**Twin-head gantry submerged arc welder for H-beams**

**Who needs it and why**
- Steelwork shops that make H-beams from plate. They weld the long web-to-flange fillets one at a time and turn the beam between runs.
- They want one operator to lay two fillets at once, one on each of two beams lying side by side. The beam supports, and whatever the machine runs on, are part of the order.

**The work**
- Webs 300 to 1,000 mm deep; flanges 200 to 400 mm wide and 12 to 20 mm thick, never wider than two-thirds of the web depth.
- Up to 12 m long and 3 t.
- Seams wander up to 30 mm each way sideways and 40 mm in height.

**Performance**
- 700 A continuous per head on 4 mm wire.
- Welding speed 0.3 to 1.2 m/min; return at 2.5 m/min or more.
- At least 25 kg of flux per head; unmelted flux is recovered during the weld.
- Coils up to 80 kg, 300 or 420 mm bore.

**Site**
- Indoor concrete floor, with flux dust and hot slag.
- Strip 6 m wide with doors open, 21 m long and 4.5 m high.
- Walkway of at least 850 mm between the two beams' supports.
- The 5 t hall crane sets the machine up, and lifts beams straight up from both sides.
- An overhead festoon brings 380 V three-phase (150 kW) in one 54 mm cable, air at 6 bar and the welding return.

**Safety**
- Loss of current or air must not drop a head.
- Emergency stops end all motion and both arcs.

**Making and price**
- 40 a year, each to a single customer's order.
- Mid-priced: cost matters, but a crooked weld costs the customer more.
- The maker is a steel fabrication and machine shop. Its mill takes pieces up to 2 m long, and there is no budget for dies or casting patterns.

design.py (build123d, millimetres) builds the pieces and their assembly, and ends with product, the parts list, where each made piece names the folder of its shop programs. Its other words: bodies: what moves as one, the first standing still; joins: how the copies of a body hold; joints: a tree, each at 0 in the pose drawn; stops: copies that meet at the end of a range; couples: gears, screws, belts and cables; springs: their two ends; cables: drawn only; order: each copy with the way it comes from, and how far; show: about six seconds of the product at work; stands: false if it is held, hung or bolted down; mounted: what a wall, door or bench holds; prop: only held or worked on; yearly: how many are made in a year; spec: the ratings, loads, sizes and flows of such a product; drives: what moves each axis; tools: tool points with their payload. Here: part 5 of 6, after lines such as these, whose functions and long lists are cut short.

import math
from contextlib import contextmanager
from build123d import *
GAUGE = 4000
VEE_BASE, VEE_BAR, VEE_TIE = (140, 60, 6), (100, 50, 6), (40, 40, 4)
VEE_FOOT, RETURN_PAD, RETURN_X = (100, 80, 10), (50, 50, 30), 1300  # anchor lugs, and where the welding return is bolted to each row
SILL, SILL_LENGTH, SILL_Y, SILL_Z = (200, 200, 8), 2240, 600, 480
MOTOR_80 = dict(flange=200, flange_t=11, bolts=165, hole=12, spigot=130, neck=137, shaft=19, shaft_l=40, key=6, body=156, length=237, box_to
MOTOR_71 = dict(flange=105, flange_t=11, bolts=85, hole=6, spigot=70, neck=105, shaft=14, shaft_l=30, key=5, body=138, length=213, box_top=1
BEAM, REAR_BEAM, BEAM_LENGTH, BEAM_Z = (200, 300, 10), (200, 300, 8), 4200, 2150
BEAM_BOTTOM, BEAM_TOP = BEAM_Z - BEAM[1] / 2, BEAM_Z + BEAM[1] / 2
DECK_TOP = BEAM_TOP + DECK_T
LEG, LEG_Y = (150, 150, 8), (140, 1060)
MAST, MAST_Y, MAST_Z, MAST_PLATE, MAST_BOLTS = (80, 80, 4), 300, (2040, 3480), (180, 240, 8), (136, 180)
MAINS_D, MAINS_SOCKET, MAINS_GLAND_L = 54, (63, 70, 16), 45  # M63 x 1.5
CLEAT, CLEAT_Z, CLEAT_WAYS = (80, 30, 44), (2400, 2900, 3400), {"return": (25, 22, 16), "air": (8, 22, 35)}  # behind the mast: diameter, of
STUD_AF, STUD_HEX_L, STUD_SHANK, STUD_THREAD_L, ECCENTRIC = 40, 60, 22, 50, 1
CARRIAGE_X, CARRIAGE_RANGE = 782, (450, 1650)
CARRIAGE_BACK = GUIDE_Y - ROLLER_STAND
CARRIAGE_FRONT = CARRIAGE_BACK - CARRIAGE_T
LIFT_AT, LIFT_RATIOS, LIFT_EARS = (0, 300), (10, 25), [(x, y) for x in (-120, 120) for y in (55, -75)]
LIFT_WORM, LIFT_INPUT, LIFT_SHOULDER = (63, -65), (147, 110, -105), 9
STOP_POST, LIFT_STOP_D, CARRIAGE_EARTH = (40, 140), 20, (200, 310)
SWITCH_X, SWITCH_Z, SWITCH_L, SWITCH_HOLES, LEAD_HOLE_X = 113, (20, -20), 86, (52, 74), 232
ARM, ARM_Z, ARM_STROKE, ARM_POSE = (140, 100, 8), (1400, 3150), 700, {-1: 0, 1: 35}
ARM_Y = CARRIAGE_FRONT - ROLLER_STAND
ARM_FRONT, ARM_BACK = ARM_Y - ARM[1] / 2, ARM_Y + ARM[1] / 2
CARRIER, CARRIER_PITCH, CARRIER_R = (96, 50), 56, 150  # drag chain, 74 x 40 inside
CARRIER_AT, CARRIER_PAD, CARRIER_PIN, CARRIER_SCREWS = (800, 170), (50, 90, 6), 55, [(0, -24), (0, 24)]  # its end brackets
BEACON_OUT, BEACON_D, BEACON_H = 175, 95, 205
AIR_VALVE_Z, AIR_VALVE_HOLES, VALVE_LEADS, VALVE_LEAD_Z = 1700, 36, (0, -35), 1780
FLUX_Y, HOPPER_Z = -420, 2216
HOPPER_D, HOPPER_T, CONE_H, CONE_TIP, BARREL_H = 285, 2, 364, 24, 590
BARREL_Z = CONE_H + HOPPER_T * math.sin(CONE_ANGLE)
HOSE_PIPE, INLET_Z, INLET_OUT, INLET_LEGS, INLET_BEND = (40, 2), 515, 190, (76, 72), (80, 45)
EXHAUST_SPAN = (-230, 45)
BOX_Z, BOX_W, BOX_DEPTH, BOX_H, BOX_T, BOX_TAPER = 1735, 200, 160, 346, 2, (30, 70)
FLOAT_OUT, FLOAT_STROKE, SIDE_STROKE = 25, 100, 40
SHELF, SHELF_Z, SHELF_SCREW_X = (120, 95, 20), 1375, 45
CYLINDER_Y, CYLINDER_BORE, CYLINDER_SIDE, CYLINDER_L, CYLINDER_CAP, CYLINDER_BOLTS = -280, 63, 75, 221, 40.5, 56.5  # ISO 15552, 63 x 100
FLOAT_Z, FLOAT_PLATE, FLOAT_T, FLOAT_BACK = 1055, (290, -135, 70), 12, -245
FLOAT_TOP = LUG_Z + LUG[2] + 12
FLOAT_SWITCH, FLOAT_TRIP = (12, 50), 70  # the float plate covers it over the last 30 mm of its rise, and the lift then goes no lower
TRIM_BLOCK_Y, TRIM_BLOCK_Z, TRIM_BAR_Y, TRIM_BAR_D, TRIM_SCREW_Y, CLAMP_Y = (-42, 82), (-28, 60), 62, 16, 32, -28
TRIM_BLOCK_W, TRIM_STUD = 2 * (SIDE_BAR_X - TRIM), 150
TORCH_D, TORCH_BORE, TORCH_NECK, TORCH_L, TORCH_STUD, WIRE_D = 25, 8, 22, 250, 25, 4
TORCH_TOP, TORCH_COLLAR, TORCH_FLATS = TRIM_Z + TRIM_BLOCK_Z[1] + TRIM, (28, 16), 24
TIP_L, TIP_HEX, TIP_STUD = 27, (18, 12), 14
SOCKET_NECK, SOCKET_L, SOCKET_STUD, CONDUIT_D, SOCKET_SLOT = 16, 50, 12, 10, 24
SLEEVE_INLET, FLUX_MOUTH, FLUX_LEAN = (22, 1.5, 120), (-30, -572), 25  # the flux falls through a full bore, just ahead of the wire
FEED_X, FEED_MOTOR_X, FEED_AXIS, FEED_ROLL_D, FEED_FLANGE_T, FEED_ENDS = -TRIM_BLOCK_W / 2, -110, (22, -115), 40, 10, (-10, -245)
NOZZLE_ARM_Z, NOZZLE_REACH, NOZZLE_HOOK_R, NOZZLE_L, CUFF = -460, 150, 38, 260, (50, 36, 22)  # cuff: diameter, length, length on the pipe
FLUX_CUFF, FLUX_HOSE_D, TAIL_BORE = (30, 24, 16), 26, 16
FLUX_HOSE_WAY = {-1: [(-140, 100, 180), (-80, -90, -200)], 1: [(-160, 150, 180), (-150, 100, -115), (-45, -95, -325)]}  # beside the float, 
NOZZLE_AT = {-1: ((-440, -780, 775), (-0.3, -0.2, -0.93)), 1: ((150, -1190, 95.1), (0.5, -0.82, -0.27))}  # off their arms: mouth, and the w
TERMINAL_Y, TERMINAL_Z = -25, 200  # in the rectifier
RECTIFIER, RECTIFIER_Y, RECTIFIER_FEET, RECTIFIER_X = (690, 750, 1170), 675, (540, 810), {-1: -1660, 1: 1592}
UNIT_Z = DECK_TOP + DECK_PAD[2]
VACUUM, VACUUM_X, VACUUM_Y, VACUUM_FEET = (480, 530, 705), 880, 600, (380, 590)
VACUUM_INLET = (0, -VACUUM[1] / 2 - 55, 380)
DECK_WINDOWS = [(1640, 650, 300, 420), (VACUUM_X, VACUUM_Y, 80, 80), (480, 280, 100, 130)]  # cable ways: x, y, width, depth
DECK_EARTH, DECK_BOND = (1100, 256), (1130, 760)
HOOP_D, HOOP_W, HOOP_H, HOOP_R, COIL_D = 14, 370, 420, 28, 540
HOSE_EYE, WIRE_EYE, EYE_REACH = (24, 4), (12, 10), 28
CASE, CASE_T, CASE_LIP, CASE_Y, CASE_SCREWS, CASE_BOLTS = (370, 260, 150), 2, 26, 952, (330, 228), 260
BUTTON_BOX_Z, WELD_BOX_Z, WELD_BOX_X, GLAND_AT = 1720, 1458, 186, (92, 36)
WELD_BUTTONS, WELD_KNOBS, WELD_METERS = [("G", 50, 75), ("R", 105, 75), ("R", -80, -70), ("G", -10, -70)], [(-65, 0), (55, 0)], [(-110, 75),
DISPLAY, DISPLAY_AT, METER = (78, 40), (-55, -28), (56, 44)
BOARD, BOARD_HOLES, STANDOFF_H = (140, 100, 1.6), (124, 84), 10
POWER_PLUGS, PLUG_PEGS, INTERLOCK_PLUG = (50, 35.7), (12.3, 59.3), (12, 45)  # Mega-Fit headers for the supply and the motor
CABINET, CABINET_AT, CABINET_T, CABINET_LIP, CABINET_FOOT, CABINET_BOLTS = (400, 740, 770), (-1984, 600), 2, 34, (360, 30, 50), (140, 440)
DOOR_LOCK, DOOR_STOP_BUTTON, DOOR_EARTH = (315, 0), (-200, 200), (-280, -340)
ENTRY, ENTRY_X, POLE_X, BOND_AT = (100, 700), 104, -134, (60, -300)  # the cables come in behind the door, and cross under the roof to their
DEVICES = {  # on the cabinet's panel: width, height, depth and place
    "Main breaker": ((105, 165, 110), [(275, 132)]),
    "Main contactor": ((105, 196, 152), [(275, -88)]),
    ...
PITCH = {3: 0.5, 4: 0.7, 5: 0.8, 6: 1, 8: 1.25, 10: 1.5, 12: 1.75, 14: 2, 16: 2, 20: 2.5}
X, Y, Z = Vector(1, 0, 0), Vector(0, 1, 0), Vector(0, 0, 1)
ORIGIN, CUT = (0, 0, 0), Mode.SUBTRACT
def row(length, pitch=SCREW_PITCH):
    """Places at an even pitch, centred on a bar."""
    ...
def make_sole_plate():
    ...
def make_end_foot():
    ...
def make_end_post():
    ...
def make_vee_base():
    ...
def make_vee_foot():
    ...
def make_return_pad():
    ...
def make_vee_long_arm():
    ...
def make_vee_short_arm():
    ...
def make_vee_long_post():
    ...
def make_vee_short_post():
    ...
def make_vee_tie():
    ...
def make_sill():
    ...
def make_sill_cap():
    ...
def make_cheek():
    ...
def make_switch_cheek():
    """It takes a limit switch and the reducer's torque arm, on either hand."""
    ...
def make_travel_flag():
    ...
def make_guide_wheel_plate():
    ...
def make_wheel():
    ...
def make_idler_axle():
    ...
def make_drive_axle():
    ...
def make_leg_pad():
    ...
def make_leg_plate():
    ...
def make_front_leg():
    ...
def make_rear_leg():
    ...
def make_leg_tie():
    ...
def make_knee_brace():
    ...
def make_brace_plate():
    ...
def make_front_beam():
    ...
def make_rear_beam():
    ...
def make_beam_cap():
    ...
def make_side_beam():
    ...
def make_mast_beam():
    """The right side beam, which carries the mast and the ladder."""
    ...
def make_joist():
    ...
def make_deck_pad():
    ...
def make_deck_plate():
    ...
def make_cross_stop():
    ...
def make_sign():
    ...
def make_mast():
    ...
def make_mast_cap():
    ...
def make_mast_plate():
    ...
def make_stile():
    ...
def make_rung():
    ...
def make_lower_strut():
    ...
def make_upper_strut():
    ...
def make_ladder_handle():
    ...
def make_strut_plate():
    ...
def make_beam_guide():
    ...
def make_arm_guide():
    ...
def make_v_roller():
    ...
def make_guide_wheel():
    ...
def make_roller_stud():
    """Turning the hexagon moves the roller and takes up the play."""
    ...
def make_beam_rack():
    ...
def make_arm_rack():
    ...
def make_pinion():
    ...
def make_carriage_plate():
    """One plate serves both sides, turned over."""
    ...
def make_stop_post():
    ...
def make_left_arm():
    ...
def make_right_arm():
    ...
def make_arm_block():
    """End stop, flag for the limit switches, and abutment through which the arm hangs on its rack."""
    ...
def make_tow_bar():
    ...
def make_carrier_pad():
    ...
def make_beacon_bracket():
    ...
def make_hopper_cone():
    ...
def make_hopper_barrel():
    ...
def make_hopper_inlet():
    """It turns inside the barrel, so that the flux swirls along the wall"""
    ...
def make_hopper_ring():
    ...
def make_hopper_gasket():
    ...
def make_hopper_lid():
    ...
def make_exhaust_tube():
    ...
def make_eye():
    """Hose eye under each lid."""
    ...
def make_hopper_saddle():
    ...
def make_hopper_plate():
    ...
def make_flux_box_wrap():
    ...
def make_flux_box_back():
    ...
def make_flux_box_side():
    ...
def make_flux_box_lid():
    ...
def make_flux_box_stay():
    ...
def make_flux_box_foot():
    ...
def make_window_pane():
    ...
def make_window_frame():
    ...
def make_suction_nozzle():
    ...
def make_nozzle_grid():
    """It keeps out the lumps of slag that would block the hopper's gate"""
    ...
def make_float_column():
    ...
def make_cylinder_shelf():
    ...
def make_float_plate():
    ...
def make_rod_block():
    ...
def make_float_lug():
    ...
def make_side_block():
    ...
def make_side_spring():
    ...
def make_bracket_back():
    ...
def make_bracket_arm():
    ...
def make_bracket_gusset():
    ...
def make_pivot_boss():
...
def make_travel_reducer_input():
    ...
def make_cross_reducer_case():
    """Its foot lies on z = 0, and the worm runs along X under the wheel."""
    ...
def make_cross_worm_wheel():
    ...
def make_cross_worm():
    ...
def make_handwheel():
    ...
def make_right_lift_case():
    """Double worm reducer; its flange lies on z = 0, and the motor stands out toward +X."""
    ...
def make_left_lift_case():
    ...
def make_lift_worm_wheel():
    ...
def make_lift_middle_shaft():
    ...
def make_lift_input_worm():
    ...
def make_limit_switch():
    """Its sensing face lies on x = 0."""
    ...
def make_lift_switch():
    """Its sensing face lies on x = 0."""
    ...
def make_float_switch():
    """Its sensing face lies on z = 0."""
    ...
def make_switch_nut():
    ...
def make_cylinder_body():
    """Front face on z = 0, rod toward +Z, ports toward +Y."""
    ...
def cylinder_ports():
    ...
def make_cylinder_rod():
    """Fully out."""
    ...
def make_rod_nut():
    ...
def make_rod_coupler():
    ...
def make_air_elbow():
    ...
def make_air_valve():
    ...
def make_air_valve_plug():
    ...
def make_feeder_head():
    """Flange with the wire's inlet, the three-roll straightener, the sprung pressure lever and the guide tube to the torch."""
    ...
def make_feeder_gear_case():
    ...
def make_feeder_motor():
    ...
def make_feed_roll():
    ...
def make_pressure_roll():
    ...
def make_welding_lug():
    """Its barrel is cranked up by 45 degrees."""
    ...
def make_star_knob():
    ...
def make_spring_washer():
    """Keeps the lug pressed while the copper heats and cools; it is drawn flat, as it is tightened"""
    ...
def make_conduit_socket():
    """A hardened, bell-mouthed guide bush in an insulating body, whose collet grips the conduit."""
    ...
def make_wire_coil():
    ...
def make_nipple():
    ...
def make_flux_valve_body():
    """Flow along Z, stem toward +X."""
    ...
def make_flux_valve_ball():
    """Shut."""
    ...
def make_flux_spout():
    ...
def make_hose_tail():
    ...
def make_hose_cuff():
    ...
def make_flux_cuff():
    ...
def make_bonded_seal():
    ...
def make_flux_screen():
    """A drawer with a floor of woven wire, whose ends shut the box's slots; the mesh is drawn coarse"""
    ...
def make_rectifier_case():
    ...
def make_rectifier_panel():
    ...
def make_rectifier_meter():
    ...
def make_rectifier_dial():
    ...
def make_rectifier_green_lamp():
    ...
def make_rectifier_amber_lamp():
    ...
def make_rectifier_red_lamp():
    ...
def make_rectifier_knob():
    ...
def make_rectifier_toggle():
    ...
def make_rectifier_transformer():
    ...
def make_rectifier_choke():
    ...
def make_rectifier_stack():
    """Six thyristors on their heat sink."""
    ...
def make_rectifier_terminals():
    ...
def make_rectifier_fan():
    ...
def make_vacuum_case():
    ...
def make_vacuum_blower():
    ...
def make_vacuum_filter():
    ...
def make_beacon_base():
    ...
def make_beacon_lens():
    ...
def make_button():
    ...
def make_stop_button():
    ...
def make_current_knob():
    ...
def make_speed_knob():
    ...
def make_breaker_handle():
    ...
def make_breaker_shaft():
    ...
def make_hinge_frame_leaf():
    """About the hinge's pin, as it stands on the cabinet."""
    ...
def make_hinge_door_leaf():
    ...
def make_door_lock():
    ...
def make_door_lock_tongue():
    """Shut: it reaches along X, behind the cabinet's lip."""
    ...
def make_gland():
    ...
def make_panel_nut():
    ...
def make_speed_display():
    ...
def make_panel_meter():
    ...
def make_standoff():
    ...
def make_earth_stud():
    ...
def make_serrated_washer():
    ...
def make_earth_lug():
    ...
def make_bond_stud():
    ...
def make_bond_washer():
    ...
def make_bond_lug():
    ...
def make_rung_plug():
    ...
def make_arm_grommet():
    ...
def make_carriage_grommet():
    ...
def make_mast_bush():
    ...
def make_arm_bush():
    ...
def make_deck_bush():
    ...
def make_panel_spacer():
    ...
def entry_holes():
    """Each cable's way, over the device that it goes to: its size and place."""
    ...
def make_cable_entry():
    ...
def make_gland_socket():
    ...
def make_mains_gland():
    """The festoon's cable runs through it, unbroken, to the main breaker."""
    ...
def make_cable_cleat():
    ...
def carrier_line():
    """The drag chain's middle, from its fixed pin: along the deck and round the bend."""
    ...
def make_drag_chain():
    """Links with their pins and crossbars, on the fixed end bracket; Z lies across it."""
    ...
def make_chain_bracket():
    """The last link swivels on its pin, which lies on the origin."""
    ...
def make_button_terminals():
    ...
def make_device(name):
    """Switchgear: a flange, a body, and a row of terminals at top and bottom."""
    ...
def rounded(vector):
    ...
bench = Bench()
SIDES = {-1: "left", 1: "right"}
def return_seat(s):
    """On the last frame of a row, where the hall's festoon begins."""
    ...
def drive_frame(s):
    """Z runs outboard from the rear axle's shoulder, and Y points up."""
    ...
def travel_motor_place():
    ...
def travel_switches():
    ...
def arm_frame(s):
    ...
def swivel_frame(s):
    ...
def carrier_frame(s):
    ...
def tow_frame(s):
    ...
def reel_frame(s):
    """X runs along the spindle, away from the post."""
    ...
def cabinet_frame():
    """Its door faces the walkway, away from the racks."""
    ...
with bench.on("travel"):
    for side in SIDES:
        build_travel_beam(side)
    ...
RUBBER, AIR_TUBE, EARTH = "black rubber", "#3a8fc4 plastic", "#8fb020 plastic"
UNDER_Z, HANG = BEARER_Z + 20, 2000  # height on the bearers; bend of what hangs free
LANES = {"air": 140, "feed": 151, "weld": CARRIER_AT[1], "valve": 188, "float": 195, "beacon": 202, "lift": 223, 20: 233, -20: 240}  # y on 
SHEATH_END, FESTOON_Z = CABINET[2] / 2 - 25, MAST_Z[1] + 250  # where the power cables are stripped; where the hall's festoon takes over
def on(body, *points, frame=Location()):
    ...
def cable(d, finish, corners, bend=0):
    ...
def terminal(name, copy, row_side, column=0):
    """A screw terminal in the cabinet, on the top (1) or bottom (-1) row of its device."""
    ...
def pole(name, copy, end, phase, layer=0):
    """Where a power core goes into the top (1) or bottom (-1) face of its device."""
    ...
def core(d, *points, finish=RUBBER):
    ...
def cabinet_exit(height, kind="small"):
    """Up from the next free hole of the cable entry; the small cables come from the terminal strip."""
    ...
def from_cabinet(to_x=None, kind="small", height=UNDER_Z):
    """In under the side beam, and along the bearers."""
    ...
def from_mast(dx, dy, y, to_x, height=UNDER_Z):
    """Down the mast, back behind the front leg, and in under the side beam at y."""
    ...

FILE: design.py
def behind_mast(kind, s, y, to_x):
    _, x, out = CLEAT_WAYS[kind]
    return from_mast(s * x, MAST[1] / 2 + out, y, to_x)


def to_rectifier(s, out):
    return on("travel", *[(RECTIFIER_X[s] + s * out, RECTIFIER_Y + TERMINAL_Y, z) for z in (UNDER_Z, UNIT_Z + TERMINAL_Z)])


def board_face(x):
    """The button box, on x = 0, has a terminal module in place of a board."""
    return CASE_Y + CASE[2] - CASE_T - STANDOFF_H - (BOARD[2] if x else 8)


def from_box(s, x, z, k):
    """From the board, through gland k, and up to the bearers."""
    y, z, wall = CASE_Y + GLAND_AT[0], z + k * GLAND_AT[1], x + s * CASE[0] / 2
    inside = [(x + s * POWER_PLUGS[0], board_face(x), z), (x + s * POWER_PLUGS[0], y, z)]
    if s > 0:
        return on("travel", *inside, (wall + 150, y, z), (wall + 150, y + 20 * k + 40, 1090), (140, 1200 + 15 * k, 1070), (30 + 15 * k, 1230, 1400), (30 + 15 * k, 1230, 1750), (125 + 15 * k, 1200, 1950), (125 + 15 * k, 960, 1950), (125 + 15 * k, 880, UNDER_Z + 40))
    return on("travel", *inside, (wall - 85 + 15 * k, y, z), (wall - 50 + 15 * k, 960, 1930), (wall - 50 + 15 * k, 880, UNDER_Z + 40))


def onto_deck(s, lane, height):
    """Up through the deck's window, and outboard along the front beam."""
    y = LANES[lane]
    x, across = s * DECK_WINDOWS[2][0], 240 + (y - LANES["air"]) * 0.8
    return on("travel", (x, across + 220, UNDER_Z + 50), (x, across, UNDER_Z + 50), (x, across, DECK_TOP + 110), (s * 700, y, DECK_TOP + height))


def in_carrier(s, lane):
    """Onto the deck, and through the drag chain to the end of its bracket on the tow bar."""
    aside, bend = -s * (LANES[lane] - CARRIER_AT[1]) * Z, carrier_line().edges().filter_by(GeomType.CIRCLE)[0]
    corner = CARRIER_R * math.tan(bend.length / CARRIER_R / 4)
    corners = [p + aside for p in (bend @ 0 + bend % 0 * corner, bend @ 1 - bend % 1 * corner, bend @ 1 + bend % 1 * 60)]
    return onto_deck(s, lane, CARRIER[1] / 2) + on("travel", *corners, frame=carrier_frame(s)) + on(f"{SIDES[s]} lift", aside + X * 30, aside - X * 170, frame=tow_frame(s))


def rising_links(s):
    """The drag chain's side walls from its bend to the tow bar, as strands that follow the arm"""
    d, end, way = CARRIER[1] / 4, carrier_line() @ 1, carrier_line() % 1
    for high in row(CARRIER[1], d):
        for aside in (k * (CARRIER[0] - d) / 2 * Z for k in (-1, 1)):
            start = end + way * math.sqrt((CARRIER[1] / 2) ** 2 - high**2) - Z.cross(way) * high + aside
            cable(d, "#1c1c1e plastic", on("travel", start, start + way * 40, frame=carrier_frame(s)) + on(f"{SIDES[s]} lift", aside + (30, high), aside + (0, high), frame=tow_frame(s)), CARRIER_R)


def down_arm(s, lane, x, y, *more):
    arch = ARM_Z[1] + 100
    return in_carrier(s, lane) + on(f"{SIDES[s]} lift", (-s * 110, LANES[lane] - 90, arch), (x, y, arch), (x, y, ARM_Z[1] - 20), *more, frame=arm_frame(s))


def wire_power():
    """A core to each pole: 120 mm2 down to the distribution block, 35 mm2 to each rectifier, 16 mm2 to the branch breakers."""
    def spread(d, name, copy, phase):
        top = pole(name, copy, 1, phase)
        start, level = Vector(ENTRY_X, DEVICES[name][1][copy][0] + phase * (d - 2), SHEATH_END), (SHEATH_END + top.Z) / 2
        core(d, start, (start.X, start.Y, level), (top.X, top.Y, level), top)

    for phase in (-1, 0, 1):
        spread(19, "Main breaker", 0, phase)
        for upper, lower in (("Main breaker", "Main contactor"), ("Main contactor", "Distribution block")):
            core(19, pole(upper, 0, -1, phase), pole(lower, 0, 1, phase))
        lane, low = 152 - 13 * phase, -343 - 13 * phase
        for layer, d, end, level in ((0, 11, pole("Rectifier breaker", 0, -1, -phase), 40), (1, 11, pole("Rectifier breaker", 1, -1, -phase), 0), (-1, 8, pole("Branch breaker", 0, 1, phase), 10)):
            start, level = pole("Distribution block", 0, -1, phase, layer), level + 13 * phase * layer * -1
            core(d, start, (start.X, start.Y, low), (start.X, lane, low), (start.X, lane, level), (end.X, end.Y, level + 40 * (layer >= 0)), end)
        for copy in (0, 1):
            spread(11, "Rectifier breaker", copy, phase)
            a, b = (pole("Branch breaker", copy + k, 1, phase) for k in (0, 1))
            core(8, a, a + Z * 32, b + Z * 32, b)
        if phase:
            a, b = pole("Main breaker", 0, -1, phase, 2), pole("Branch breaker", 3, 1, phase)
            core(8, a, (a.X, a.Y, 20 - 5 * phase), (a.X, b.Y, 5 + 5 * phase), b + Z * 15, b)  # ahead of the contactor, for the controls


def wire_earth():
    """The supply's earth core and the bonds are 70 mm2, the rectifiers' earth cores 16 mm2."""
    arrivals = [(d, x + aside, y) for kind, d, aside in (("mains", 15, 17), ("rectifier", 8, 10), ("bond", 15, 0)) for _, (x, y) in entry_holes()[kind]]
    for k, (d, x, y) in enumerate(arrivals):
        start, bar = Vector(ENTRY_X + x, y, SHEATH_END), terminal("Earth bar", 0, 1 if k < 3 else -1, 3 * (k % 3) - 3)
        core(d, start, start - Z * 110, (70 + 16 * k, bar.Y, bar.Z), bar, finish=EARTH)
    wall, bar = CABINET_T - CABINET[1] / 2, terminal("Earth bar", 0, -1, 3)
    core(15, bar, (BOND_AT[0], bar.Y, bar.Z), (BOND_AT[0], wall + 9.5, bar.Z - 20), (BOND_AT[0], wall + 9.5, BOND_AT[1] + 44), finish=EARTH)
    stud, lug = Vector(2 * BOND_AT[0], wall + 4.6, DOOR_EARTH[1] + 22), Vector(CABINET[0] / 2 - 4.6, DOOR_EARTH[0], DOOR_EARTH[1] + 22)
    cable(5, EARTH, on("travel", stud, stud + Z * 90, frame=cabinet_frame()) + on("cabinet door", lug + Z * 130, lug, frame=cabinet_frame()))


def wire_controls():
    """Leads of 2.5 mm2 a core and less, in front of the devices; the breakers of 16 A protect them."""
    strip = lambda k: terminal("Terminal strip", 0, 0, k / 2 - 3) + X * 0.3 * DEVICES["Terminal strip"][0][2]
    relay, control, transformer = (lambda end, k=0, name=name: terminal(name, 0, end, k) for name in ("Safety relay", "Logic controller", "Control transformer"))
    leads = [(terminal("Branch breaker", 3, -1), transformer(1), 6), (transformer(-1, -2), terminal("Control supply", 0, -1), 6), (transformer(-1, 2), terminal("Main contactor", 0, 1, 3), 6)]
    leads += [(terminal("Control supply", 0, 1), end, 6) for end in (relay(1, -2), control(1, -3))]
    leads += [(relay(-1), terminal("Main contactor", 0, 1, -3), 6), (relay(1, 2), strip(0), 6), (control(1), strip(1), 9)]
    for copy in (0, 1):
        leads += [(terminal("Main contactor", 0, -1, 6 * copy - 3), terminal("Power supply", copy, -1), 6), (terminal("Power supply", copy, 1), strip(2 + copy), 9)]
        for k, name in enumerate(("Frequency converter", "Reversing contactor", "Vacuum contactor")):
            leads += [(terminal("Branch breaker", k, -1, 4 * copy - 2), terminal(name, copy, 1, -2), 9), (terminal(name, copy, -1), strip(4 + 2 * k + copy), 9), (control(-1, 2 * k + copy - 2.5), terminal(name, copy, 1, 2), 6)]
    for k, (a, b, d) in enumerate(leads):
        core(d, a, (15 + 10 * (k % 7), a.Y, a.Z), (15 + 10 * (k % 7), b.Y, b.Z), b)
    button, start = Vector(CABINET[0] / 2 + CABINET_T - 42, *DOOR_STOP_BUTTON), relay(-1, 3)
    cable(6, RUBBER, on("travel", start, (60, start.Y, start.Z), (100, -320, 60), frame=cabinet_frame()) + on("cabinet door", (170, -300, 170), (120, -270, button.Z), button - X * 40, button, frame=cabinet_frame()))

def wire_box(x, z, s, devices):
    """A lead from the board to each device of the panel."""
    for k, (u, v, depth) in enumerate(devices):
        pad = (x - s * (50 - 20 * (k // 8)), z + s * (10 * (k % 8) - 35))
        cable(3, RUBBER, on("travel", (x + u, CASE_Y - CASE_T + depth, z + v), (x + u, CASE_Y + 60, z + v), (pad[0], board_face(x) - 20, pad[1]), (pad[0], board_face(x), pad[1])))


def up_leg(s, y, height):
    """Up the leg's outer face, and in between the legs."""
    x = s * (GAUGE / 2 + LEG[0] / 2 + 7)
    return on("travel", (x, y, 900), (x, y, height), (x, y + math.copysign(170 if s > 0 else 60, SILL_Y - y), height))


def wire_gantry():
    lane = UNDER_Z + MAINS_D / 2 - 20
    cable(MAINS_D, RUBBER, from_mast(0, 0, 820, 1250, lane) + from_cabinet(-1200, "mains", lane)[::-1])
    for s in SIDES:
        cable(30, RUBBER, from_cabinet(1300 if s > 0 else None, "rectifier") + to_rectifier(s, 110 * s))
        cable(25, RUBBER, behind_mast("return", s, 730 - 20 * s, -1300)[: -2 if s > 0 else None] + to_rectifier(s, 50))
        cable(25, RUBBER, on("track", (56, 0, 50), (150, 0, 144), (500, 0, 12.5 - VEE_BASE[0] - RETURN_PAD[2]), (900, 0, 12.5 - VEE_BASE[0] - RETURN_PAD[2]), frame=return_seat(s)))
        x, y, lug = s * DECK_BOND[0], DECK_BOND[1], BEAM_TOP - 9.5
        cable(15, EARTH, from_cabinet(x - 200, "bond") + on("travel", (x, y - 220, UNDER_Z + 60), (x, y - 150, lug), (x, y - 44, lug)))
    for s in SIDES:
        box = on("travel", (0, 98, -0.19 * MOTOR_80["body"] - MOTOR_80["flange_t"] - 8 - MOTOR_80["box"]), (0, 98, -330), frame=drive_frame(s) * travel_motor_place())
        rest = on("travel", (1800, 890, 1935), (1600, 890, UNDER_Z)) + from_cabinet(1400)[::-1] if s > 0 else cabinet_exit(1650)[::-1]
        cable(12, RUBBER, box + up_leg(s, LEG_Y[1] + 20, 1935 if s > 0 else 1650) + rest)
        cable(12, RUBBER, from_cabinet(s * VACUUM_X - 150) + on("travel", *[(s * VACUUM_X, VACUUM_Y, z) for z in (UNDER_Z, UNIT_Z + 44)]))
        cable(12, RUBBER, from_box(s, s * WELD_BOX_X, WELD_BOX_Z, s) + from_cabinet(-650)[::-1], 150 * (s > 0))
        cable(10, RUBBER, from_box(s, s * WELD_BOX_X, WELD_BOX_Z, 0) + on("travel", (s * 1050, 880, UNDER_Z), (s * 1400, 880, UNDER_Z)) + to_rectifier(s, -10), 150 * (s > 0))
        plug, sheath = ((s * (WELD_BOX_X + u), board_face(s), WELD_BOX_Z + s * v) for u, v in (INTERLOCK_PLUG, POWER_PLUGS))
        cable(4, RUBBER, on("travel", plug, Vector(plug) - Y * 25, Vector(sheath) - Y * 25))  # the signal cores of the supply cable
        wire_box(s * WELD_BOX_X, WELD_BOX_Z, s, [*[(u, v, 42) for u, v in [p[1:] for p in WELD_BUTTONS] + WELD_KNOBS], *[(u, v, 45) for u, v in WELD_METERS]])
    for seat, y in zip(travel_switches(), LEG_Y):
        x = seat.position.X - 15
        cable(6, RUBBER, on("travel", (SWITCH_L, 0, 15), (SWITCH_L + 35, 0, 15), frame=seat) + on("travel", (x, y, 320), (x, y, 700)) + up_leg(-1, y, 1690) + cabinet_exit(1690)[::-1])
    for k in (-1, 0, 1):
        cable(12 if k else 8, RUBBER, from_box(-1, 0, BUTTON_BOX_Z, k) + from_cabinet(-650)[::-1])
    wire_box(0, BUTTON_BOX_Z, -1, [*[(u, v, 42) for _, u, v in buttons()], (*DISPLAY_AT, 45)])
    wire_power()
    wire_earth()
    wire_controls()


def wire_head(s):
    side, arm = SIDES[s], arm_frame(s)
    lift, swivel, trim, torch, frame = f"{side} lift", f"{side} swivel", f"{side} torch trim", f"{side} torch height", arm * Pos(s * FLOAT_OUT, 0, 0) * swivel_frame(s)
    supply = lambda: from_cabinet(s * DECK_WINDOWS[2][0] - 150)
    rising_links(s)
    lug = on(torch, (s * 85, 85, TORCH_TOP + 114), (s * 40, 40, TORCH_TOP + 50), frame=frame)
    cable(25, RUBBER, to_rectifier(s, -70)[::-1] + on("travel", (s * 800, 600, UNDER_Z)) + down_arm(s, "weld", 35, -145, (35, -145, 1200)) + on(swivel, (s * 100, 490, -400), frame=frame) + lug, CARRIER_R)
    cap = Vector(s * (FEED_MOTOR_X - 112), s * FEED_AXIS[0] + 48, FEED_AXIS[1])
    motor = on(swivel, (-s * 40, 500, -230), (cap.X, 260, -230), frame=frame) + on(trim, cap + Y * 90, cap, frame=frame)
    cable(10, RUBBER, from_box(s, s * WELD_BOX_X, WELD_BOX_Z, -s) + down_arm(s, "feed", -15, -145, (-15, -145, 1200)) + motor, CARRIER_R)
    (air, coil), port, plug, z = VALVE_LEADS, ARM_FRONT - 22, ARM_FRONT - 45, VALVE_LEAD_Z
    cable(6, RUBBER, supply() + down_arm(s, "valve", coil, -180, (coil, -180, z), (coil, -235, z), (-61, plug, z - 25), (-61, plug, AIR_VALVE_Z + 11)), CARRIER_R)
    cable(6, RUBBER, on(lift, *[(x, plug, AIR_VALVE_Z - below) for x, below in ((-61, 11), (-61, 40), (61, 40), (61, 11))], frame=arm))
    cable(8, AIR_TUBE, behind_mast("air", s, 770 + 6 * s, s * DECK_WINDOWS[2][0] + 150) + down_arm(s, "air", air, -175, (air, -175, z), (air, port, z), (air, port, AIR_VALVE_Z + 45)), CARRIER_R)
    x, z = s * FLOAT_OUT, FLOAT_TOP + FLOAT_TRIP
    cable(5, RUBBER, supply() + down_arm(s, "float", x, -168, (x, -168, z), (x, FLOAT_BACK + 2 + FLOAT_SWITCH[1], z)), CARRIER_R)
    for k, height in zip((1, -1), cylinder_ports()):
        elbow, out, level = (s * (FLOAT_OUT - 24), CYLINDER_Y - CYLINDER_SIDE / 2 - 14, SHELF_Z + SHELF[2] - height), -s * (85 + 20 * k), AIR_VALVE_Z - 60 - 8 * k
        cable(8, AIR_TUBE, on(lift, elbow, (out, *elbow[1:]), (out, port, level), (10 * s * k, port, level), (10 * s * k, port, AIR_VALVE_Z - 25), frame=arm))
    if s > 0:
        stem = -BEACON_OUT, ARM_Y, ARM_Z[1] - 32
        cable(6, RUBBER, supply() + in_carrier(s, "beacon") + on(lift, (*stem[:2], stem[2] - 70), stem, frame=arm), CARRIER_R)
    carriage, slack = Pos(s * CARRIAGE_X, 0, BEAM_Z), lambda lane: onto_deck(s, lane, 7) + on("travel", (s * 1900, LANES[lane], DECK_TOP + 7), (s * 1900, LANES[lane], 2480), (s * 1580, LANES[lane], 2370))
    box = (s * (LIFT_INPUT[0] + 87), CARRIAGE_BACK - LIFT_INPUT[2] + MOTOR_71["box"] / 2, LIFT_AT[1] + LIFT_INPUT[1] + 85)
    cable(12, RUBBER, supply() + slack("lift") + on(f"{side} carriage", (s * 300, 150, 330), (box[0], 150, box[2]), box, frame=carriage), 150)
    (x, y), z = DECK_EARTH, DECK_TOP + 4.6
    stud = [(s * (CARRIAGE_EARTH[0] + out), CARRIAGE_BACK + 4.6, CARRIAGE_EARTH[1]) for out in (75, 22)]
    cable(5, EARTH, on("travel", *[(s * u, v, w) for u, v, w in ((x + 22, y, z), (x + 70, y, z), (x + 160, 236, z + 9), (1885, 236, z + 9), (1885, 236, 2470), (1580, 236, 2360))]) + on(f"{side} carriage", (s * 330, 150, 295), *stud, frame=carriage), 150)
    for z in SWITCH_Z:
        y, x = CARRIAGE_FRONT - 15, s * LEAD_HOLE_X
        behind = [(s * 330, 150, 310 + z / 4), (s * 248, -40 + z / 5, 310 + z / 4), (s * 248, -40 + z / 5, 150), (x, -40 + z / 5, z / 5), (x, y, z / 5)]
        cable(6, RUBBER, supply() + slack(z) + on(f"{side} carriage", *behind, (s * (SWITCH_X + SWITCH_L), y, z), frame=carriage), 150)

    # Welding wire, in its conduit from the reel's socket to the feeder's
    slack = {-1: [(-290, 250, 2620), (-220, -50, 2380), (-40, -130, 2080), (100, -190, 1790), (100, -250, 1400), (-150, -360, 1220)], 1: [(70, 420, 2880), (-240, -40, 2420), (-295, -150, 1840), (-240, -220, 1500), (20, -340, 1380)]}[s]
    eye, seat = HOOP_H - HOOP_D / 2 - EYE_REACH, SOCKET_L - 20
    reel_end = on("travel", (0, s * (WIRE_EYE[1] / 2 + seat), eye), (0, s * 200, eye), frame=reel_frame(s))
    cable(CONDUIT_D, {-1: "#2f6078 plastic", 1: RUBBER}[s], reel_end + on("travel", *slack) + on(trim, (-s * 330, 100, 360), (0, 0, 330), (0, 0, FEED_ENDS[0] + seat), frame=frame), HANG)
    if s > 0:
        cable(WIRE_D, "copper", on("travel", (0, -COIL_D / 2 - 2, 0), (0, -COIL_D / 2 - 2, eye), frame=reel_frame(s)) + reel_end[:1], HANG)
        cable(WIRE_D, "copper", on(trim, (0, 0, FEED_ENDS[0] + seat), (0, 0, FEED_ENDS[1]), frame=frame) + on(torch, (0, 0, TORCH_TOP - TORCH_L - TIP_L - 30), frame=frame))

    # Flux down to the torch, back to the hopper, and air on to the vacuum unit
    inlet = on(torch, *[Vector(0, *FLUX_MOUTH) + flux_way() * (SLEEVE_INLET[2] + out) for out in (90, FLUX_CUFF[1] - FLUX_CUFF[2])], frame=frame)
    by_float, *by_feeder = FLUX_HOSE_WAY[s]
    cable(FLUX_HOSE_D, "#cfcac0 plastic", on(lift, (0, FLUX_Y, BOX_Z - 149), (0, FLUX_Y, 1500), frame=arm) + on(lift, by_float, frame=frame) + on(trim, *by_feeder, frame=frame) + inlet)
    free, level = CUFF[1] - CUFF[2], HOPPER_Z + BARREL_Z + INLET_Z
    mouth, way = Vector(NOZZLE_AT[s][0]), Vector(NOZZLE_AT[s][1]).normalized()
    hang = {-1: [(-275, -450, 2700), (-310, -560, 1650), (-360, -680, 1150)], 1: [(240, -480, 2600), (130, -560, 2000), (-40, -800, 950), (-35, -920, 380)]}[s]
    cable(45, "#2b2926 rubber", on(lift, (-s * (INLET_OUT + free), FLUX_Y, level), (-s * 440, FLUX_Y, level), frame=arm) + on("travel", *hang, mouth - way * 200) + on(f"{side} nozzle", mouth - way * free), HANG)
    lid = HOPPER_Z + BARREL_Z + BARREL_H + EXHAUST_SPAN[1] + free
    arch = [(1200, -130, 3620), (1800, 230, 3570), (2140, 300, 3540), (2140, 680, 3540), (1650, 620, 3620), (1200, 400, 3630), (VACUUM_X, VACUUM_Y + VACUUM_INLET[1], 3100), (VACUUM_X, VACUUM_Y + VACUUM_INLET[1], UNIT_Z + VACUUM_INLET[2] + free)]
    cable(45, "#2b2926 rubber", on(lift, (0, FLUX_Y, lid), (0, FLUX_Y, lid + 260), frame=arm) + on("travel", *[(s * x, y, z) for x, y, z in arch]), HANG)


wire_gantry()
for side in SIDES:
    wire_head(side)


def copies(name, piece):
    return [place * piece for place in bench.places[name]]


if __name__ == "__main__":
    assembly = Compound(children=[
        *copies("Sole plate", make_sole_plate()),  # Sole plate
        *copies("End foot", make_end_foot()),  # End foot
        *copies("End post", make_end_post()),  # End post
        *copies("Travel flag", make_travel_flag()),  # Travel flag
        *copies("Rail", make_rail()),  # Rail
        *copies("Fishplate", make_fishplate()),  # Fishplate
        *copies("Bolt M16x60", make_bolt(16, 60)),  # Bolt M16x60
        *copies("Lock nut M16", make_lock_nut(16)),  # Lock nut M16
        *copies("Rail clip", make_rail_clip()),  # Rail clip
        *copies("Bolt M12x30", make_bolt(12, 30)),  # Bolt M12x30
        *copies("Sill", make_sill()),  # Sill
        *copies("Sill cap", make_sill_cap()),  # Sill cap
        *copies("Switch cheek", make_switch_cheek()),  # Switch cheek
        *copies("Cheek", make_cheek()),  # Cheek
        *copies("Leg pad", make_leg_pad()),  # Leg pad
        *copies("Cabinet foot", make_cabinet_foot()),  # Cabinet foot
        *copies("Dowel", make_dowel()),  # Dowel
        *copies("Buffer", make_buffer()),  # Buffer
        *copies("Idler axle", make_idler_axle()),  # Idler axle
        *copies("Wheel key", make_wheel_key()),  # Wheel key
        *copies("Wheel", make_wheel()),  # Wheel
        *copies("Axle bearing housing", make_axle_bearing_housing()),  # Axle bearing housing
        *copies("Axle bearing insert", make_axle_bearing_insert()),  # Axle bearing insert
        *copies("Bolt M14x35", make_bolt(14, 35)),  # Bolt M14x35
        *copies("Set screw M8x6", make_set_screw(8, 6)),  # Set screw M8x6
        *copies("Drive axle", make_drive_axle()),  # Drive axle
        *copies("Drive key", make_drive_key()),  # Drive key
        *copies("Travel reducer case", make_travel_reducer_case()),  # Travel reducer case
        *copies("Travel reducer input", make_travel_reducer_input()),  # Travel reducer input
        *copies("Travel reducer output", make_travel_reducer_output()),  # Travel reducer output
        *copies("Travel motor housing", make_travel_motor_housing()),  # Travel motor housing
        *copies("Travel motor stator", make_travel_motor_stator()),  # Travel motor stator
        *copies("Travel motor cowl", make_travel_motor_cowl()),  # Travel motor cowl
        *copies("Travel motor rotor", make_travel_motor_rotor()),  # Travel motor rotor
        *copies("Bolt M10x25", make_bolt(10, 25)),  # Bolt M10x25
        *copies("Bolt M16x90", make_bolt(16, 90)),  # Bolt M16x90
        *copies("Bolt M6x12", make_bolt(6, 12)),  # Bolt M6x12
        *copies("Limit switch", make_limit_switch()),  # Limit switch
        *copies("Cap screw M5x40", make_cap_screw(5, 40)),  # Cap screw M5x40
        *copies("Front leg", make_front_leg()),  # Front leg
        *copies("Leg plate", make_leg_plate()),  # Leg plate
        *copies("Leg tie", make_leg_tie()),  # Leg tie
        *copies("Rear leg", make_rear_leg()),  # Rear leg
        *copies("Leg washer", make_leg_washer()),  # Leg washer
        *copies("Bolt M16x35", make_bolt(16, 35)),  # Bolt M16x35
        *copies("Guide wheel plate", make_guide_wheel_plate()),  # Guide wheel plate
        *copies("Roller stud", make_roller_stud()),  # Roller stud
        *copies("Guide wheel", make_guide_wheel()),  # Guide wheel
        *copies("Roller bearing outer", make_roller_bearing_outer()),  # Roller bearing outer
        *copies("Roller bearing inner", make_roller_bearing_inner()),  # Roller bearing inner
        *copies("Bore circlip", make_bore_circlip()),  # Bore circlip
        *copies("Stud circlip", make_stud_circlip()),  # Stud circlip
        *copies("Lock nut M20", make_lock_nut(20)),  # Lock nut M20
        *copies("Cabinet wrap", make_cabinet_wrap()),  # Cabinet wrap
        *copies("Clinch nut M4", make_clinch_nut(4)),  # Clinch nut M4
        *copies("Cabinet floor", make_cabinet_floor()),  # Cabinet floor
        *copies("Cabinet roof", make_cabinet_roof()),  # Cabinet roof
        *copies("Cable entry", make_cable_entry()),  # Cable entry
        *copies("Pan screw M4x20", make_pan_screw(4, 20)),  # Pan screw M4x20
        *copies("Cabinet panel", make_cabinet_panel()),  # Cabinet panel
        *copies("Panel spacer", make_panel_spacer()),  # Panel spacer
        *copies("Main breaker", make_device("Main breaker")),  # Main breaker
        *copies("Main contactor", make_device("Main contactor")),  # Main contactor
        *copies("Distribution block", make_device("Distribution block")),  # Distribution block
        *copies("Earth bar", make_device("Earth bar")),  # Earth bar
        *copies("Rectifier breaker", make_device("Rectifier breaker")),  # Rectifier breaker
        *copies("Branch breaker", make_device("Branch breaker")),  # Branch breaker
        *copies("Control transformer", make_device("Control transformer")),  # Control transformer
        *copies("Frequency converter", make_device("Frequency converter")),  # Frequency converter
        *copies("Reversing contactor", make_device("Reversing contactor")),  # Reversing contactor
        *copies("Vacuum contactor", make_device("Vacuum contactor")),  # Vacuum contactor
        *copies("Power supply", make_device("Power supply")),  # Power supply
        *copies("Logic controller", make_device("Logic controller")),  # Logic controller
        *copies("Safety relay", make_device("Safety relay")),  # Safety relay
        *copies("Control supply", make_device("Control supply")),  # Control supply
        *copies("Terminal strip", make_device("Terminal strip")),  # Terminal strip
        *copies("Pan screw M4x8", make_pan_screw(4, 8)),  # Pan screw M4x8
        *copies("Bolt M6x10", make_bolt(6, 10)),  # Bolt M6x10
        *copies("Earth stud", make_earth_stud()),  # Earth stud
        *copies("Serrated washer", make_serrated_washer()),  # Serrated washer
        *copies("Earth lug", make_earth_lug()),  # Earth lug
        *copies("Nut M6", make_nut(6)),  # Nut M6
        *copies("Bond stud", make_bond_stud()),  # Bond stud
        *copies("Bond washer", make_bond_washer()),  # Bond washer
        *copies("Bond lug", make_bond_lug()),  # Bond lug
        *copies("Nut M10", make_nut(10)),  # Nut M10
        *copies("Bolt M10x16", make_bolt(10, 16)),  # Bolt M10x16
        *copies("Cabinet door", make_cabinet_door()),  # Cabinet door
        *copies("Hinge door leaf", make_hinge_door_leaf()),  # Hinge door leaf
        *copies("Hinge frame leaf", make_hinge_frame_leaf()),  # Hinge frame leaf
        *copies("Door lock", make_door_lock()),  # Door lock
        *copies("Door lock tongue", make_door_lock_tongue()),  # Door lock tongue
        *copies("Breaker shaft", make_breaker_shaft()),  # Breaker shaft
        *copies("Breaker handle", make_breaker_handle()),  # Breaker handle
        *copies("Panel nut", make_panel_nut()),  # Panel nut
        *copies("Front beam", make_front_beam()),  # Front beam
        *copies("Side beam", make_side_beam()),  # Side beam
        *copies("Mast beam", make_mast_beam()),  # Mast beam
        *copies("Joist", make_joist()),  # Joist
        *copies("Rear beam", make_rear_beam()),  # Rear beam
        *copies("Beam cap", make_beam_cap()),  # Beam cap
        *copies("Cross stop", make_cross_stop()),  # Cross stop
        *copies("Deck plate", make_deck_plate()),  # Deck plate
        *copies("Deck pad", make_deck_pad()),  # Deck pad
        *copies("Deck bush", make_deck_bush()),  # Deck bush
        *copies("Carrier pad", make_carrier_pad()),  # Carrier pad
        *copies("Guide shim", make_guide_shim()),  # Guide shim
        *copies("Cap screw M6x35", make_cap_screw(6, 35)),  # Cap screw M6x35
        *copies("Beam guide", make_beam_guide()),  # Beam guide
        *copies("Cap screw M6x30", make_cap_screw(6, 30)),  # Cap screw M6x30
        *copies("Beam rack", make_beam_rack()),  # Beam rack
        *copies("Cap screw M6x40", make_cap_screw(6, 40)),  # Cap screw M6x40
        *copies("Sign", make_sign()),  # Sign
        *copies("Carriage plate", make_carriage_plate()),  # Carriage plate
        *copies("Carriage grommet", make_carriage_grommet()),  # Carriage grommet
        *copies("V roller", make_v_roller()),  # V roller
        *copies("Stop post", make_stop_post()),  # Stop post
        *copies("Bolt M16x40", make_bolt(16, 40)),  # Bolt M16x40
        *copies("Knee brace", make_knee_brace()),  # Knee brace
        *copies("Brace plate", make_brace_plate()),  # Brace plate
        *copies("Bolt M8x16", make_bolt(8, 16)),  # Bolt M8x16
        *copies("Mast plate", make_mast_plate()),  # Mast plate
        *copies("Mast", make_mast()),  # Mast
        *copies("Mast bush", make_mast_bush()),  # Mast bush
        *copies("Mast cap", make_mast_cap()),  # Mast cap
        *copies("Gland socket", make_gland_socket()),  # Gland socket
        *copies("Mains gland", make_mains_gland()),  # Mains gland
        *copies("Cable cleat", make_cable_cleat()),  # Cable cleat
        *copies("Cap screw M6x50", make_cap_screw(6, 50)),  # Cap screw M6x50
        *copies("Bolt M6x16", make_bolt(6, 16)),  # Bolt M6x16
        *copies("Stile", make_stile()),  # Stile
        *copies("Rung", make_rung()),  # Rung
        *copies("Lower strut", make_lower_strut()),  # Lower strut
        *copies("Strut plate", make_strut_plate()),  # Strut plate
        *copies("Upper strut", make_upper_strut()),  # Upper strut
        *copies("Ladder handle", make_ladder_handle()),  # Ladder handle
        *copies("Rung plug", make_rung_plug()),  # Rung plug
        *copies("Cross reducer case", make_cross_reducer_case()),  # Cross reducer case
        *copies("Cross worm", make_cross_worm()),  # Cross worm
        *copies("Cross worm wheel", make_cross_worm_wheel()),  # Cross worm wheel
        *copies("Pinion", make_pinion()),  # Pinion
        *copies("Set screw M6x8", make_set_screw(6, 8)),  # Set screw M6x8
        *copies("Handwheel", make_handwheel()),  # Handwheel
        *copies("Bolt M10x30", make_bolt(10, 30)),  # Bolt M10x30
        *copies("Lift switch", make_lift_switch()),  # Lift switch
        *copies("Left arm", make_left_arm()),  # Left arm
        *copies("Arm block", make_arm_block()),  # Arm block
        *copies("Tow bar", make_tow_bar()),  # Tow bar
        *copies("Arm grommet", make_arm_grommet()),  # Arm grommet
        *copies("Arm bush", make_arm_bush()),  # Arm bush
        *copies("Arm guide", make_arm_guide()),  # Arm guide
        *copies("Arm rack", make_arm_rack()),  # Arm rack
        *copies("Cap screw M20x50", make_cap_screw(20, 50)),  # Cap screw M20x50
        *copies("Left lift case", make_left_lift_case()),  # Left lift case
        *copies("Lift input worm", make_lift_input_worm()),  # Lift input worm
        *copies("Lift middle shaft", make_lift_middle_shaft()),  # Lift middle shaft
        *copies("Lift worm wheel", make_lift_worm_wheel()),  # Lift worm wheel
        *copies("Lift motor housing", make_lift_motor_housing()),  # Lift motor housing
        *copies("Lift motor stator", make_lift_motor_stator()),  # Lift motor stator
        *copies("Lift motor cowl", make_lift_motor_cowl()),  # Lift motor cowl
        *copies("Lift motor brake", make_lift_motor_brake()),  # Lift motor brake
        *copies("Lift motor rotor", make_lift_motor_rotor()),  # Lift motor rotor
        *copies("Cap screw M8x30", make_cap_screw(8, 30)),  # Cap screw M8x30
        *copies("Float column", make_float_column()),  # Float column
        *copies("Cylinder shelf", make_cylinder_shelf()),  # Cylinder shelf
        *copies("Cap screw M8x35", make_cap_screw(8, 35)),  # Cap screw M8x35
        *copies("Cap screw M8x20", make_cap_screw(8, 20)),  # Cap screw M8x20
        *copies("Float switch", make_float_switch()),  # Float switch
        *copies("Switch nut", make_switch_nut()),  # Switch nut
        *copies("Cylinder body", make_cylinder_body()),  # Cylinder body
        *copies("Cylinder rod", make_cylinder_rod()),  # Cylinder rod
        *copies("Rod nut", make_rod_nut()),  # Rod nut
        *copies("Air elbow", make_air_elbow()),  # Air elbow
        *copies("Float plate", make_float_plate()),  # Float plate
        *copies("Rod block", make_rod_block()),  # Rod block
        *copies("Float lug", make_float_lug()),  # Float lug
        *copies("Rod coupler", make_rod_coupler()),  # Rod coupler
        *copies("V bearing inner", make_v_bearing_inner()),  # V bearing inner
        *copies("V bearing outer", make_v_bearing_outer()),  # V bearing outer
        *copies("Bolt M12x60", make_bolt(12, 60)),  # Bolt M12x60
        *copies("Large washer", make_large_washer()),  # Large washer
        *copies("Lock nut M12", make_lock_nut(12)),  # Lock nut M12
        *copies("Washer M12", make_washer(12)),  # Washer M12
        *copies("Side block", make_side_block()),  # Side block
        *copies("Ball bush", make_ball_bush()),  # Ball bush
        *copies("Washer M20", make_washer(20)),  # Washer M20
        *copies("Side spring", make_side_spring()),  # Side spring
        *copies("Side rod", make_side_rod()),  # Side rod
        *copies("Set screw M6x12", make_set_screw(6, 12)),  # Set screw M6x12
        *copies("Bolt M12x80", make_bolt(12, 80)),  # Bolt M12x80
        *copies("Bracket back", make_bracket_back()),  # Bracket back
        *copies("Bracket arm", make_bracket_arm()),  # Bracket arm
        *copies("Bracket gusset", make_bracket_gusset()),  # Bracket gusset
        *copies("Pivot boss", make_pivot_boss()),  # Pivot boss
        *copies("Pivot bush", make_pivot_bush()),  # Pivot bush
        *copies("Frame top", make_frame_top()),  # Frame top
        *copies("Pivot pin", make_pivot_pin()),  # Pivot pin
        *copies("Clamp post", make_clamp_post()),  # Clamp post
        *copies("Frame end", make_frame_end()),  # Frame end
        *copies("Nozzle arm", make_nozzle_arm()),  # Nozzle arm
        *copies("Frame side bar", make_frame_side_bar()),  # Frame side bar
        *copies("Frame runner", make_frame_runner()),  # Frame runner
        *copies("Feeder lug", make_feeder_lug()),  # Feeder lug
        *copies("Seam wheel", make_seam_wheel()),  # Seam wheel
        *copies("Seam spacer", make_seam_spacer()),  # Seam spacer
        *copies("Seam bearing outer", make_seam_bearing_outer()),  # Seam bearing outer
        *copies("Seam bearing inner", make_seam_bearing_inner()),  # Seam bearing inner
        *copies("Shim", make_shim()),  # Shim
        *copies("Seam pin", make_seam_pin()),  # Seam pin
        *copies("Pin circlip", make_pin_circlip()),  # Pin circlip
        *copies("Trim block", make_trim_block()),  # Trim block
        *copies("Trim bar", make_trim_bar()),  # Trim bar
        *copies("Washer M10", make_washer(10)),  # Washer M10
        *copies("Star knob", make_star_knob()),  # Star knob
        *copies("Lock nut M10", make_lock_nut(10)),  # Lock nut M10
        *copies("Torch", make_torch()),  # Torch
        *copies("Contact tip", make_contact_tip()),  # Contact tip
        *copies("Flux sleeve", make_flux_sleeve()),  # Flux sleeve
        *copies("Sleeve inlet", make_sleeve_inlet()),  # Sleeve inlet
        *copies("Flux cuff", make_flux_cuff()),  # Flux cuff
        *copies("Welding lug", make_welding_lug()),  # Welding lug
        *copies("Spring washer", make_spring_washer()),  # Spring washer
        *copies("Nut M16", make_nut(16)),  # Nut M16
        *copies("Cap screw M8x45", make_cap_screw(8, 45)),  # Cap screw M8x45
        *copies("Feeder head", make_feeder_head()),  # Feeder head
        *copies("Feeder gear case", make_feeder_gear_case()),  # Feeder gear case
        *copies("Feeder motor", make_feeder_motor()),  # Feeder motor
        *copies("Feed roll", make_feed_roll()),  # Feed roll
        *copies("Pressure roll", make_pressure_roll()),  # Pressure roll
        *copies("Feeder insulator", make_feeder_insulator()),  # Feeder insulator
        *copies("Washer M6", make_washer(6)),  # Washer M6
        *copies("Cap screw M8x40", make_cap_screw(8, 40)),  # Cap screw M8x40
        *copies("Conduit socket", make_conduit_socket()),  # Conduit socket
        *copies("Feeder bar", make_feeder_bar()),  # Feeder bar
        *copies("Bolt M6x20", make_bolt(6, 20)),  # Bolt M6x20
        *copies("Washer M16", make_washer(16)),  # Washer M16
        *copies("Washer M8", make_washer(8)),  # Washer M8
        *copies("Air valve", make_air_valve()),  # Air valve
        *copies("Air valve plug", make_air_valve_plug()),  # Air valve plug
        *copies("Pan screw M4x45", make_pan_screw(4, 45)),  # Pan screw M4x45
        *copies("Hopper cone", make_hopper_cone()),  # Hopper cone
        *copies("Nipple", make_nipple()),  # Nipple
        *copies("Hopper barrel", make_hopper_barrel()),  # Hopper barrel
        *copies("Hopper inlet", make_hopper_inlet()),  # Hopper inlet
        *copies("Hopper saddle", make_hopper_saddle()),  # Hopper saddle
        *copies("Hopper plate", make_hopper_plate()),  # Hopper plate
        *copies("Hopper ring", make_hopper_ring()),  # Hopper ring
        *copies("Eye", make_eye()),  # Eye
        *copies("Flux screen", make_flux_screen()),  # Flux screen
        *copies("Hopper gasket", make_hopper_gasket()),  # Hopper gasket
        *copies("Hopper lid", make_hopper_lid()),  # Hopper lid
        *copies("Exhaust tube", make_exhaust_tube()),  # Exhaust tube
        *copies("Bonded seal", make_bonded_seal()),  # Bonded seal
        *copies("Flux valve body", make_flux_valve_body()),  # Flux valve body
        *copies("Flux valve ball", make_flux_valve_ball()),  # Flux valve ball
        *copies("Flux spout", make_flux_spout()),  # Flux spout
        *copies("Hose cuff", make_hose_cuff()),  # Hose cuff
        *copies("Flux box wrap", make_flux_box_wrap()),  # Flux box wrap
        *copies("Flux box side", make_flux_box_side()),  # Flux box side
        *copies("Flux box back", make_flux_box_back()),  # Flux box back
        *copies("Flux box lid", make_flux_box_lid()),  # Flux box lid
        *copies("Flux box stay", make_flux_box_stay()),  # Flux box stay
        *copies("Flux box foot", make_flux_box_foot()),  # Flux box foot
        *copies("Window pane", make_window_pane()),  # Window pane
        *copies("Window frame", make_window_frame()),  # Window frame
        *copies("Pan screw M4x10", make_pan_screw(4, 10)),  # Pan screw M4x10
        *copies("Hose tail", make_hose_tail()),  # Hose tail
        *copies("Drag chain", make_drag_chain()),  # Drag chain
        *copies("Chain bracket", make_chain_bracket()),  # Chain bracket
        *copies("Pan screw M5x8", make_pan_screw(5, 8)),  # Pan screw M5x8
        *copies("Reel foot", make_reel_foot()),  # Reel foot
        *copies("Reel post", make_reel_post()),  # Reel post
        *copies("Reel spindle", make_reel_spindle()),  # Reel spindle
        *copies("Bolt M10x20", make_bolt(10, 20)),  # Bolt M10x20
        *copies("Reel spring", make_reel_spring()),  # Reel spring
        *copies("Brake washer", make_brake_washer()),  # Brake washer
        *copies("Reel hub", make_reel_hub()),  # Reel hub
        *copies("Reel flange", make_reel_flange()),  # Reel flange
        *copies("Reel bush", make_reel_bush()),  # Reel bush
        *copies("Reel pin", make_reel_pin()),  # Reel pin
        *copies("Reel hoop", make_reel_hoop()),  # Reel hoop
        *copies("Wire eye", make_wire_eye()),  # Wire eye
        *copies("Bolt M6x35", make_bolt(6, 35)),  # Bolt M6x35
        *copies("Right arm", make_right_arm()),  # Right arm
        *copies("Beacon bracket", make_beacon_bracket()),  # Beacon bracket
        *copies("Right lift case", make_right_lift_case()),  # Right lift case

        *copies("Beacon base", make_beacon_base()),  # Beacon base
        *copies("Beacon lens", make_beacon_lens()),  # Beacon lens
        *copies("Nut M12", make_nut(12)),  # Nut M12
        *copies("Wire coil", make_wire_coil()),  # Wire coil
        *copies("Rectifier case", make_rectifier_case()),  # Rectifier case
        *copies("Rectifier panel", make_rectifier_panel()),  # Rectifier panel
        *copies("Rectifier meter", make_rectifier_meter()),  # Rectifier meter
        *copies("Rectifier dial", make_rectifier_dial()),  # Rectifier dial
        *copies("Rectifier green lamp", make_rectifier_green_lamp()),  # Rectifier green lamp
        *copies("Rectifier amber lamp", make_rectifier_amber_lamp()),  # Rectifier amber lamp
        *copies("Rectifier red lamp", make_rectifier_red_lamp()),  # Rectifier red lamp
        *copies("Rectifier knob", make_rectifier_knob()),  # Rectifier knob
        *copies("Rectifier toggle", make_rectifier_toggle()),  # Rectifier toggle
        *copies("Rectifier terminals", make_rectifier_terminals()),  # Rectifier terminals
        *copies("Rectifier transformer", make_rectifier_transformer()),  # Rectifier transformer
        *copies("Rectifier choke", make_rectifier_choke()),  # Rectifier choke
        *copies("Rectifier stack", make_rectifier_stack()),  # Rectifier stack
        *copies("Rectifier fan", make_rectifier_fan()),  # Rectifier fan
        *copies("Vacuum case", make_vacuum_case()),  # Vacuum case
        *copies("Vacuum blower", make_vacuum_blower()),  # Vacuum blower
        *copies("Vacuum filter", make_vacuum_filter()),  # Vacuum filter
        *copies("Hanger plate", make_hanger_plate()),  # Hanger plate
        *copies("Hanger", make_hanger()),  # Hanger
        *copies("Upper hanger bar", make_upper_hanger_bar()),  # Upper hanger bar
        *copies("Lower hanger bar", make_lower_hanger_bar()),  # Lower hanger bar
        *copies("Bolt M8x20", make_bolt(8, 20)),  # Bolt M8x20
        *copies("Box tray", make_box_tray()),  # Box tray
        *copies("Gland end", make_gland_end()),  # Gland end
        *copies("Box end", make_box_end()),  # Box end
        *copies("Gland", make_gland()),  # Gland
        *copies("Standoff", make_standoff()),  # Standoff
        *copies("Nut M3", make_nut(3)),  # Nut M3
        *copies("Button terminals", make_button_terminals()),  # Button terminals
        *copies("Pan screw M3x6", make_pan_screw(3, 6)),  # Pan screw M3x6
        *copies("Bolt M8x10", make_bolt(8, 10)),  # Bolt M8x10
        *copies("Button panel", make_button_panel()),  # Button panel
        *copies("Green button", make_button()),  # Green button
        *copies("Red button", make_button()),  # Red button
        *copies("Yellow button", make_button()),  # Yellow button
        *copies("White button", make_button()),  # White button
        *copies("Stop button", make_stop_button()),  # Stop button
        *copies("Speed display", make_speed_display()),  # Speed display
        *copies("Feed board", make_feed_board()),  # Feed board
        *copies("Welder panel", make_welder_panel()),  # Welder panel
        *copies("Current knob", make_current_knob()),  # Current knob
        *copies("Speed knob", make_speed_knob()),  # Speed knob
        *copies("Panel meter", make_panel_meter()),  # Panel meter
        *copies("Vee base", make_vee_base()),  # Vee base
        *copies("Vee foot", make_vee_foot()),  # Vee foot
        *copies("Return pad", make_return_pad()),  # Return pad
        *copies("Vee short post", make_vee_short_post()),  # Vee short post
        *copies("Vee tie", make_vee_tie()),  # Vee tie
        *copies("Vee short arm", make_vee_short_arm()),  # Vee short arm
        *copies("Vee long post", make_vee_long_post()),  # Vee long post
        *copies("Vee long arm", make_vee_long_arm()),  # Vee long arm
        *copies("H beam", make_h_beam()),  # H beam
        *copies("Suction nozzle", make_suction_nozzle()),  # Suction nozzle
        *copies("Nozzle grid", make_nozzle_grid()),  # Nozzle grid
    ])


def made(material, finish, names):
    return {name: {"folder": name.lower().replace(" ", "_"), "material": material, "finish": finish, **({"threads": PLANNED[name]} if name in PLANNED else {})} for name in names.split(", ")}


def unit(sold_as, *parts):
    """The parts of a bought unit: name, material, finish, grams, and its threads."""
    return {name: {"bought": sold_as, "material": material, "finish": finish, "grams": grams, **({"threads": list(threads)} if threads else {})} for name, material, finish, grams, *threads in parts}


def thread(d, start, way, length, male=False, pitch=None):
    start = Vector(start)
    return {"male": male, "d": d, "pitch": pitch or PITCH[d], "from": rounded(start), "to": rounded(start + way * length)}


def fasteners():
    standards = {"Bolt": "ISO4017", "Cap screw": "ISO4762", "Pan screw": "ISO7045", "Set screw": "ISO4026", "Nut": "ISO4032", "Lock nut": "ISO7040", "Clinch nut": "CLINCH", "Washer": "ISO7089"}
    return {name: {"bought": f"{standards[kind]} M{size}"} for name in bench.places for kind, _, size in [name.partition(" M")] if kind in standards}


S235, DC01, C45, CRMO = "mild steel S235", "steel DC01", "steel C45", "alloy steel 42CrMo4"
BLUE, YELLOW, BLACK, GREY, BEIGE, OLIVE, SLATE = (f"{colour} paint" for colour in ("#3a6ba0", "#dc9e06", "#232426", "#4c4f57", "#a39c8c", "#5d5f4c", "#36505f"))
G1 = dict(pitch=2.309)
M22 = thread(22, (0, 0, -1), -Z, 14, male=True, pitch=1.5)

SEAM_ACROSS, SEAM_DOWN = -32, -255
PLANNED = {
    "Roller stud": [thread(20, (-ECCENTRIC, 0, -STUD_THREAD_L), Z, 31, male=True)],
    "Torch": [thread(12, ORIGIN, Z, 16), thread(16, Z * (TORCH_L + TORCH_STUD), -Z, 22, male=True)],
    "Contact tip": [thread(12, Z * TIP_STUD, -Z, 11, male=True)],
    "Trim block": [thread(10, (-TRIM_BLOCK_W / 2, TRIM_SCREW_Y, 0), X, TRIM_BLOCK_W)],
}

product = {
    "name": "Twin-head gantry submerged arc welder",
    "yearly": 40,
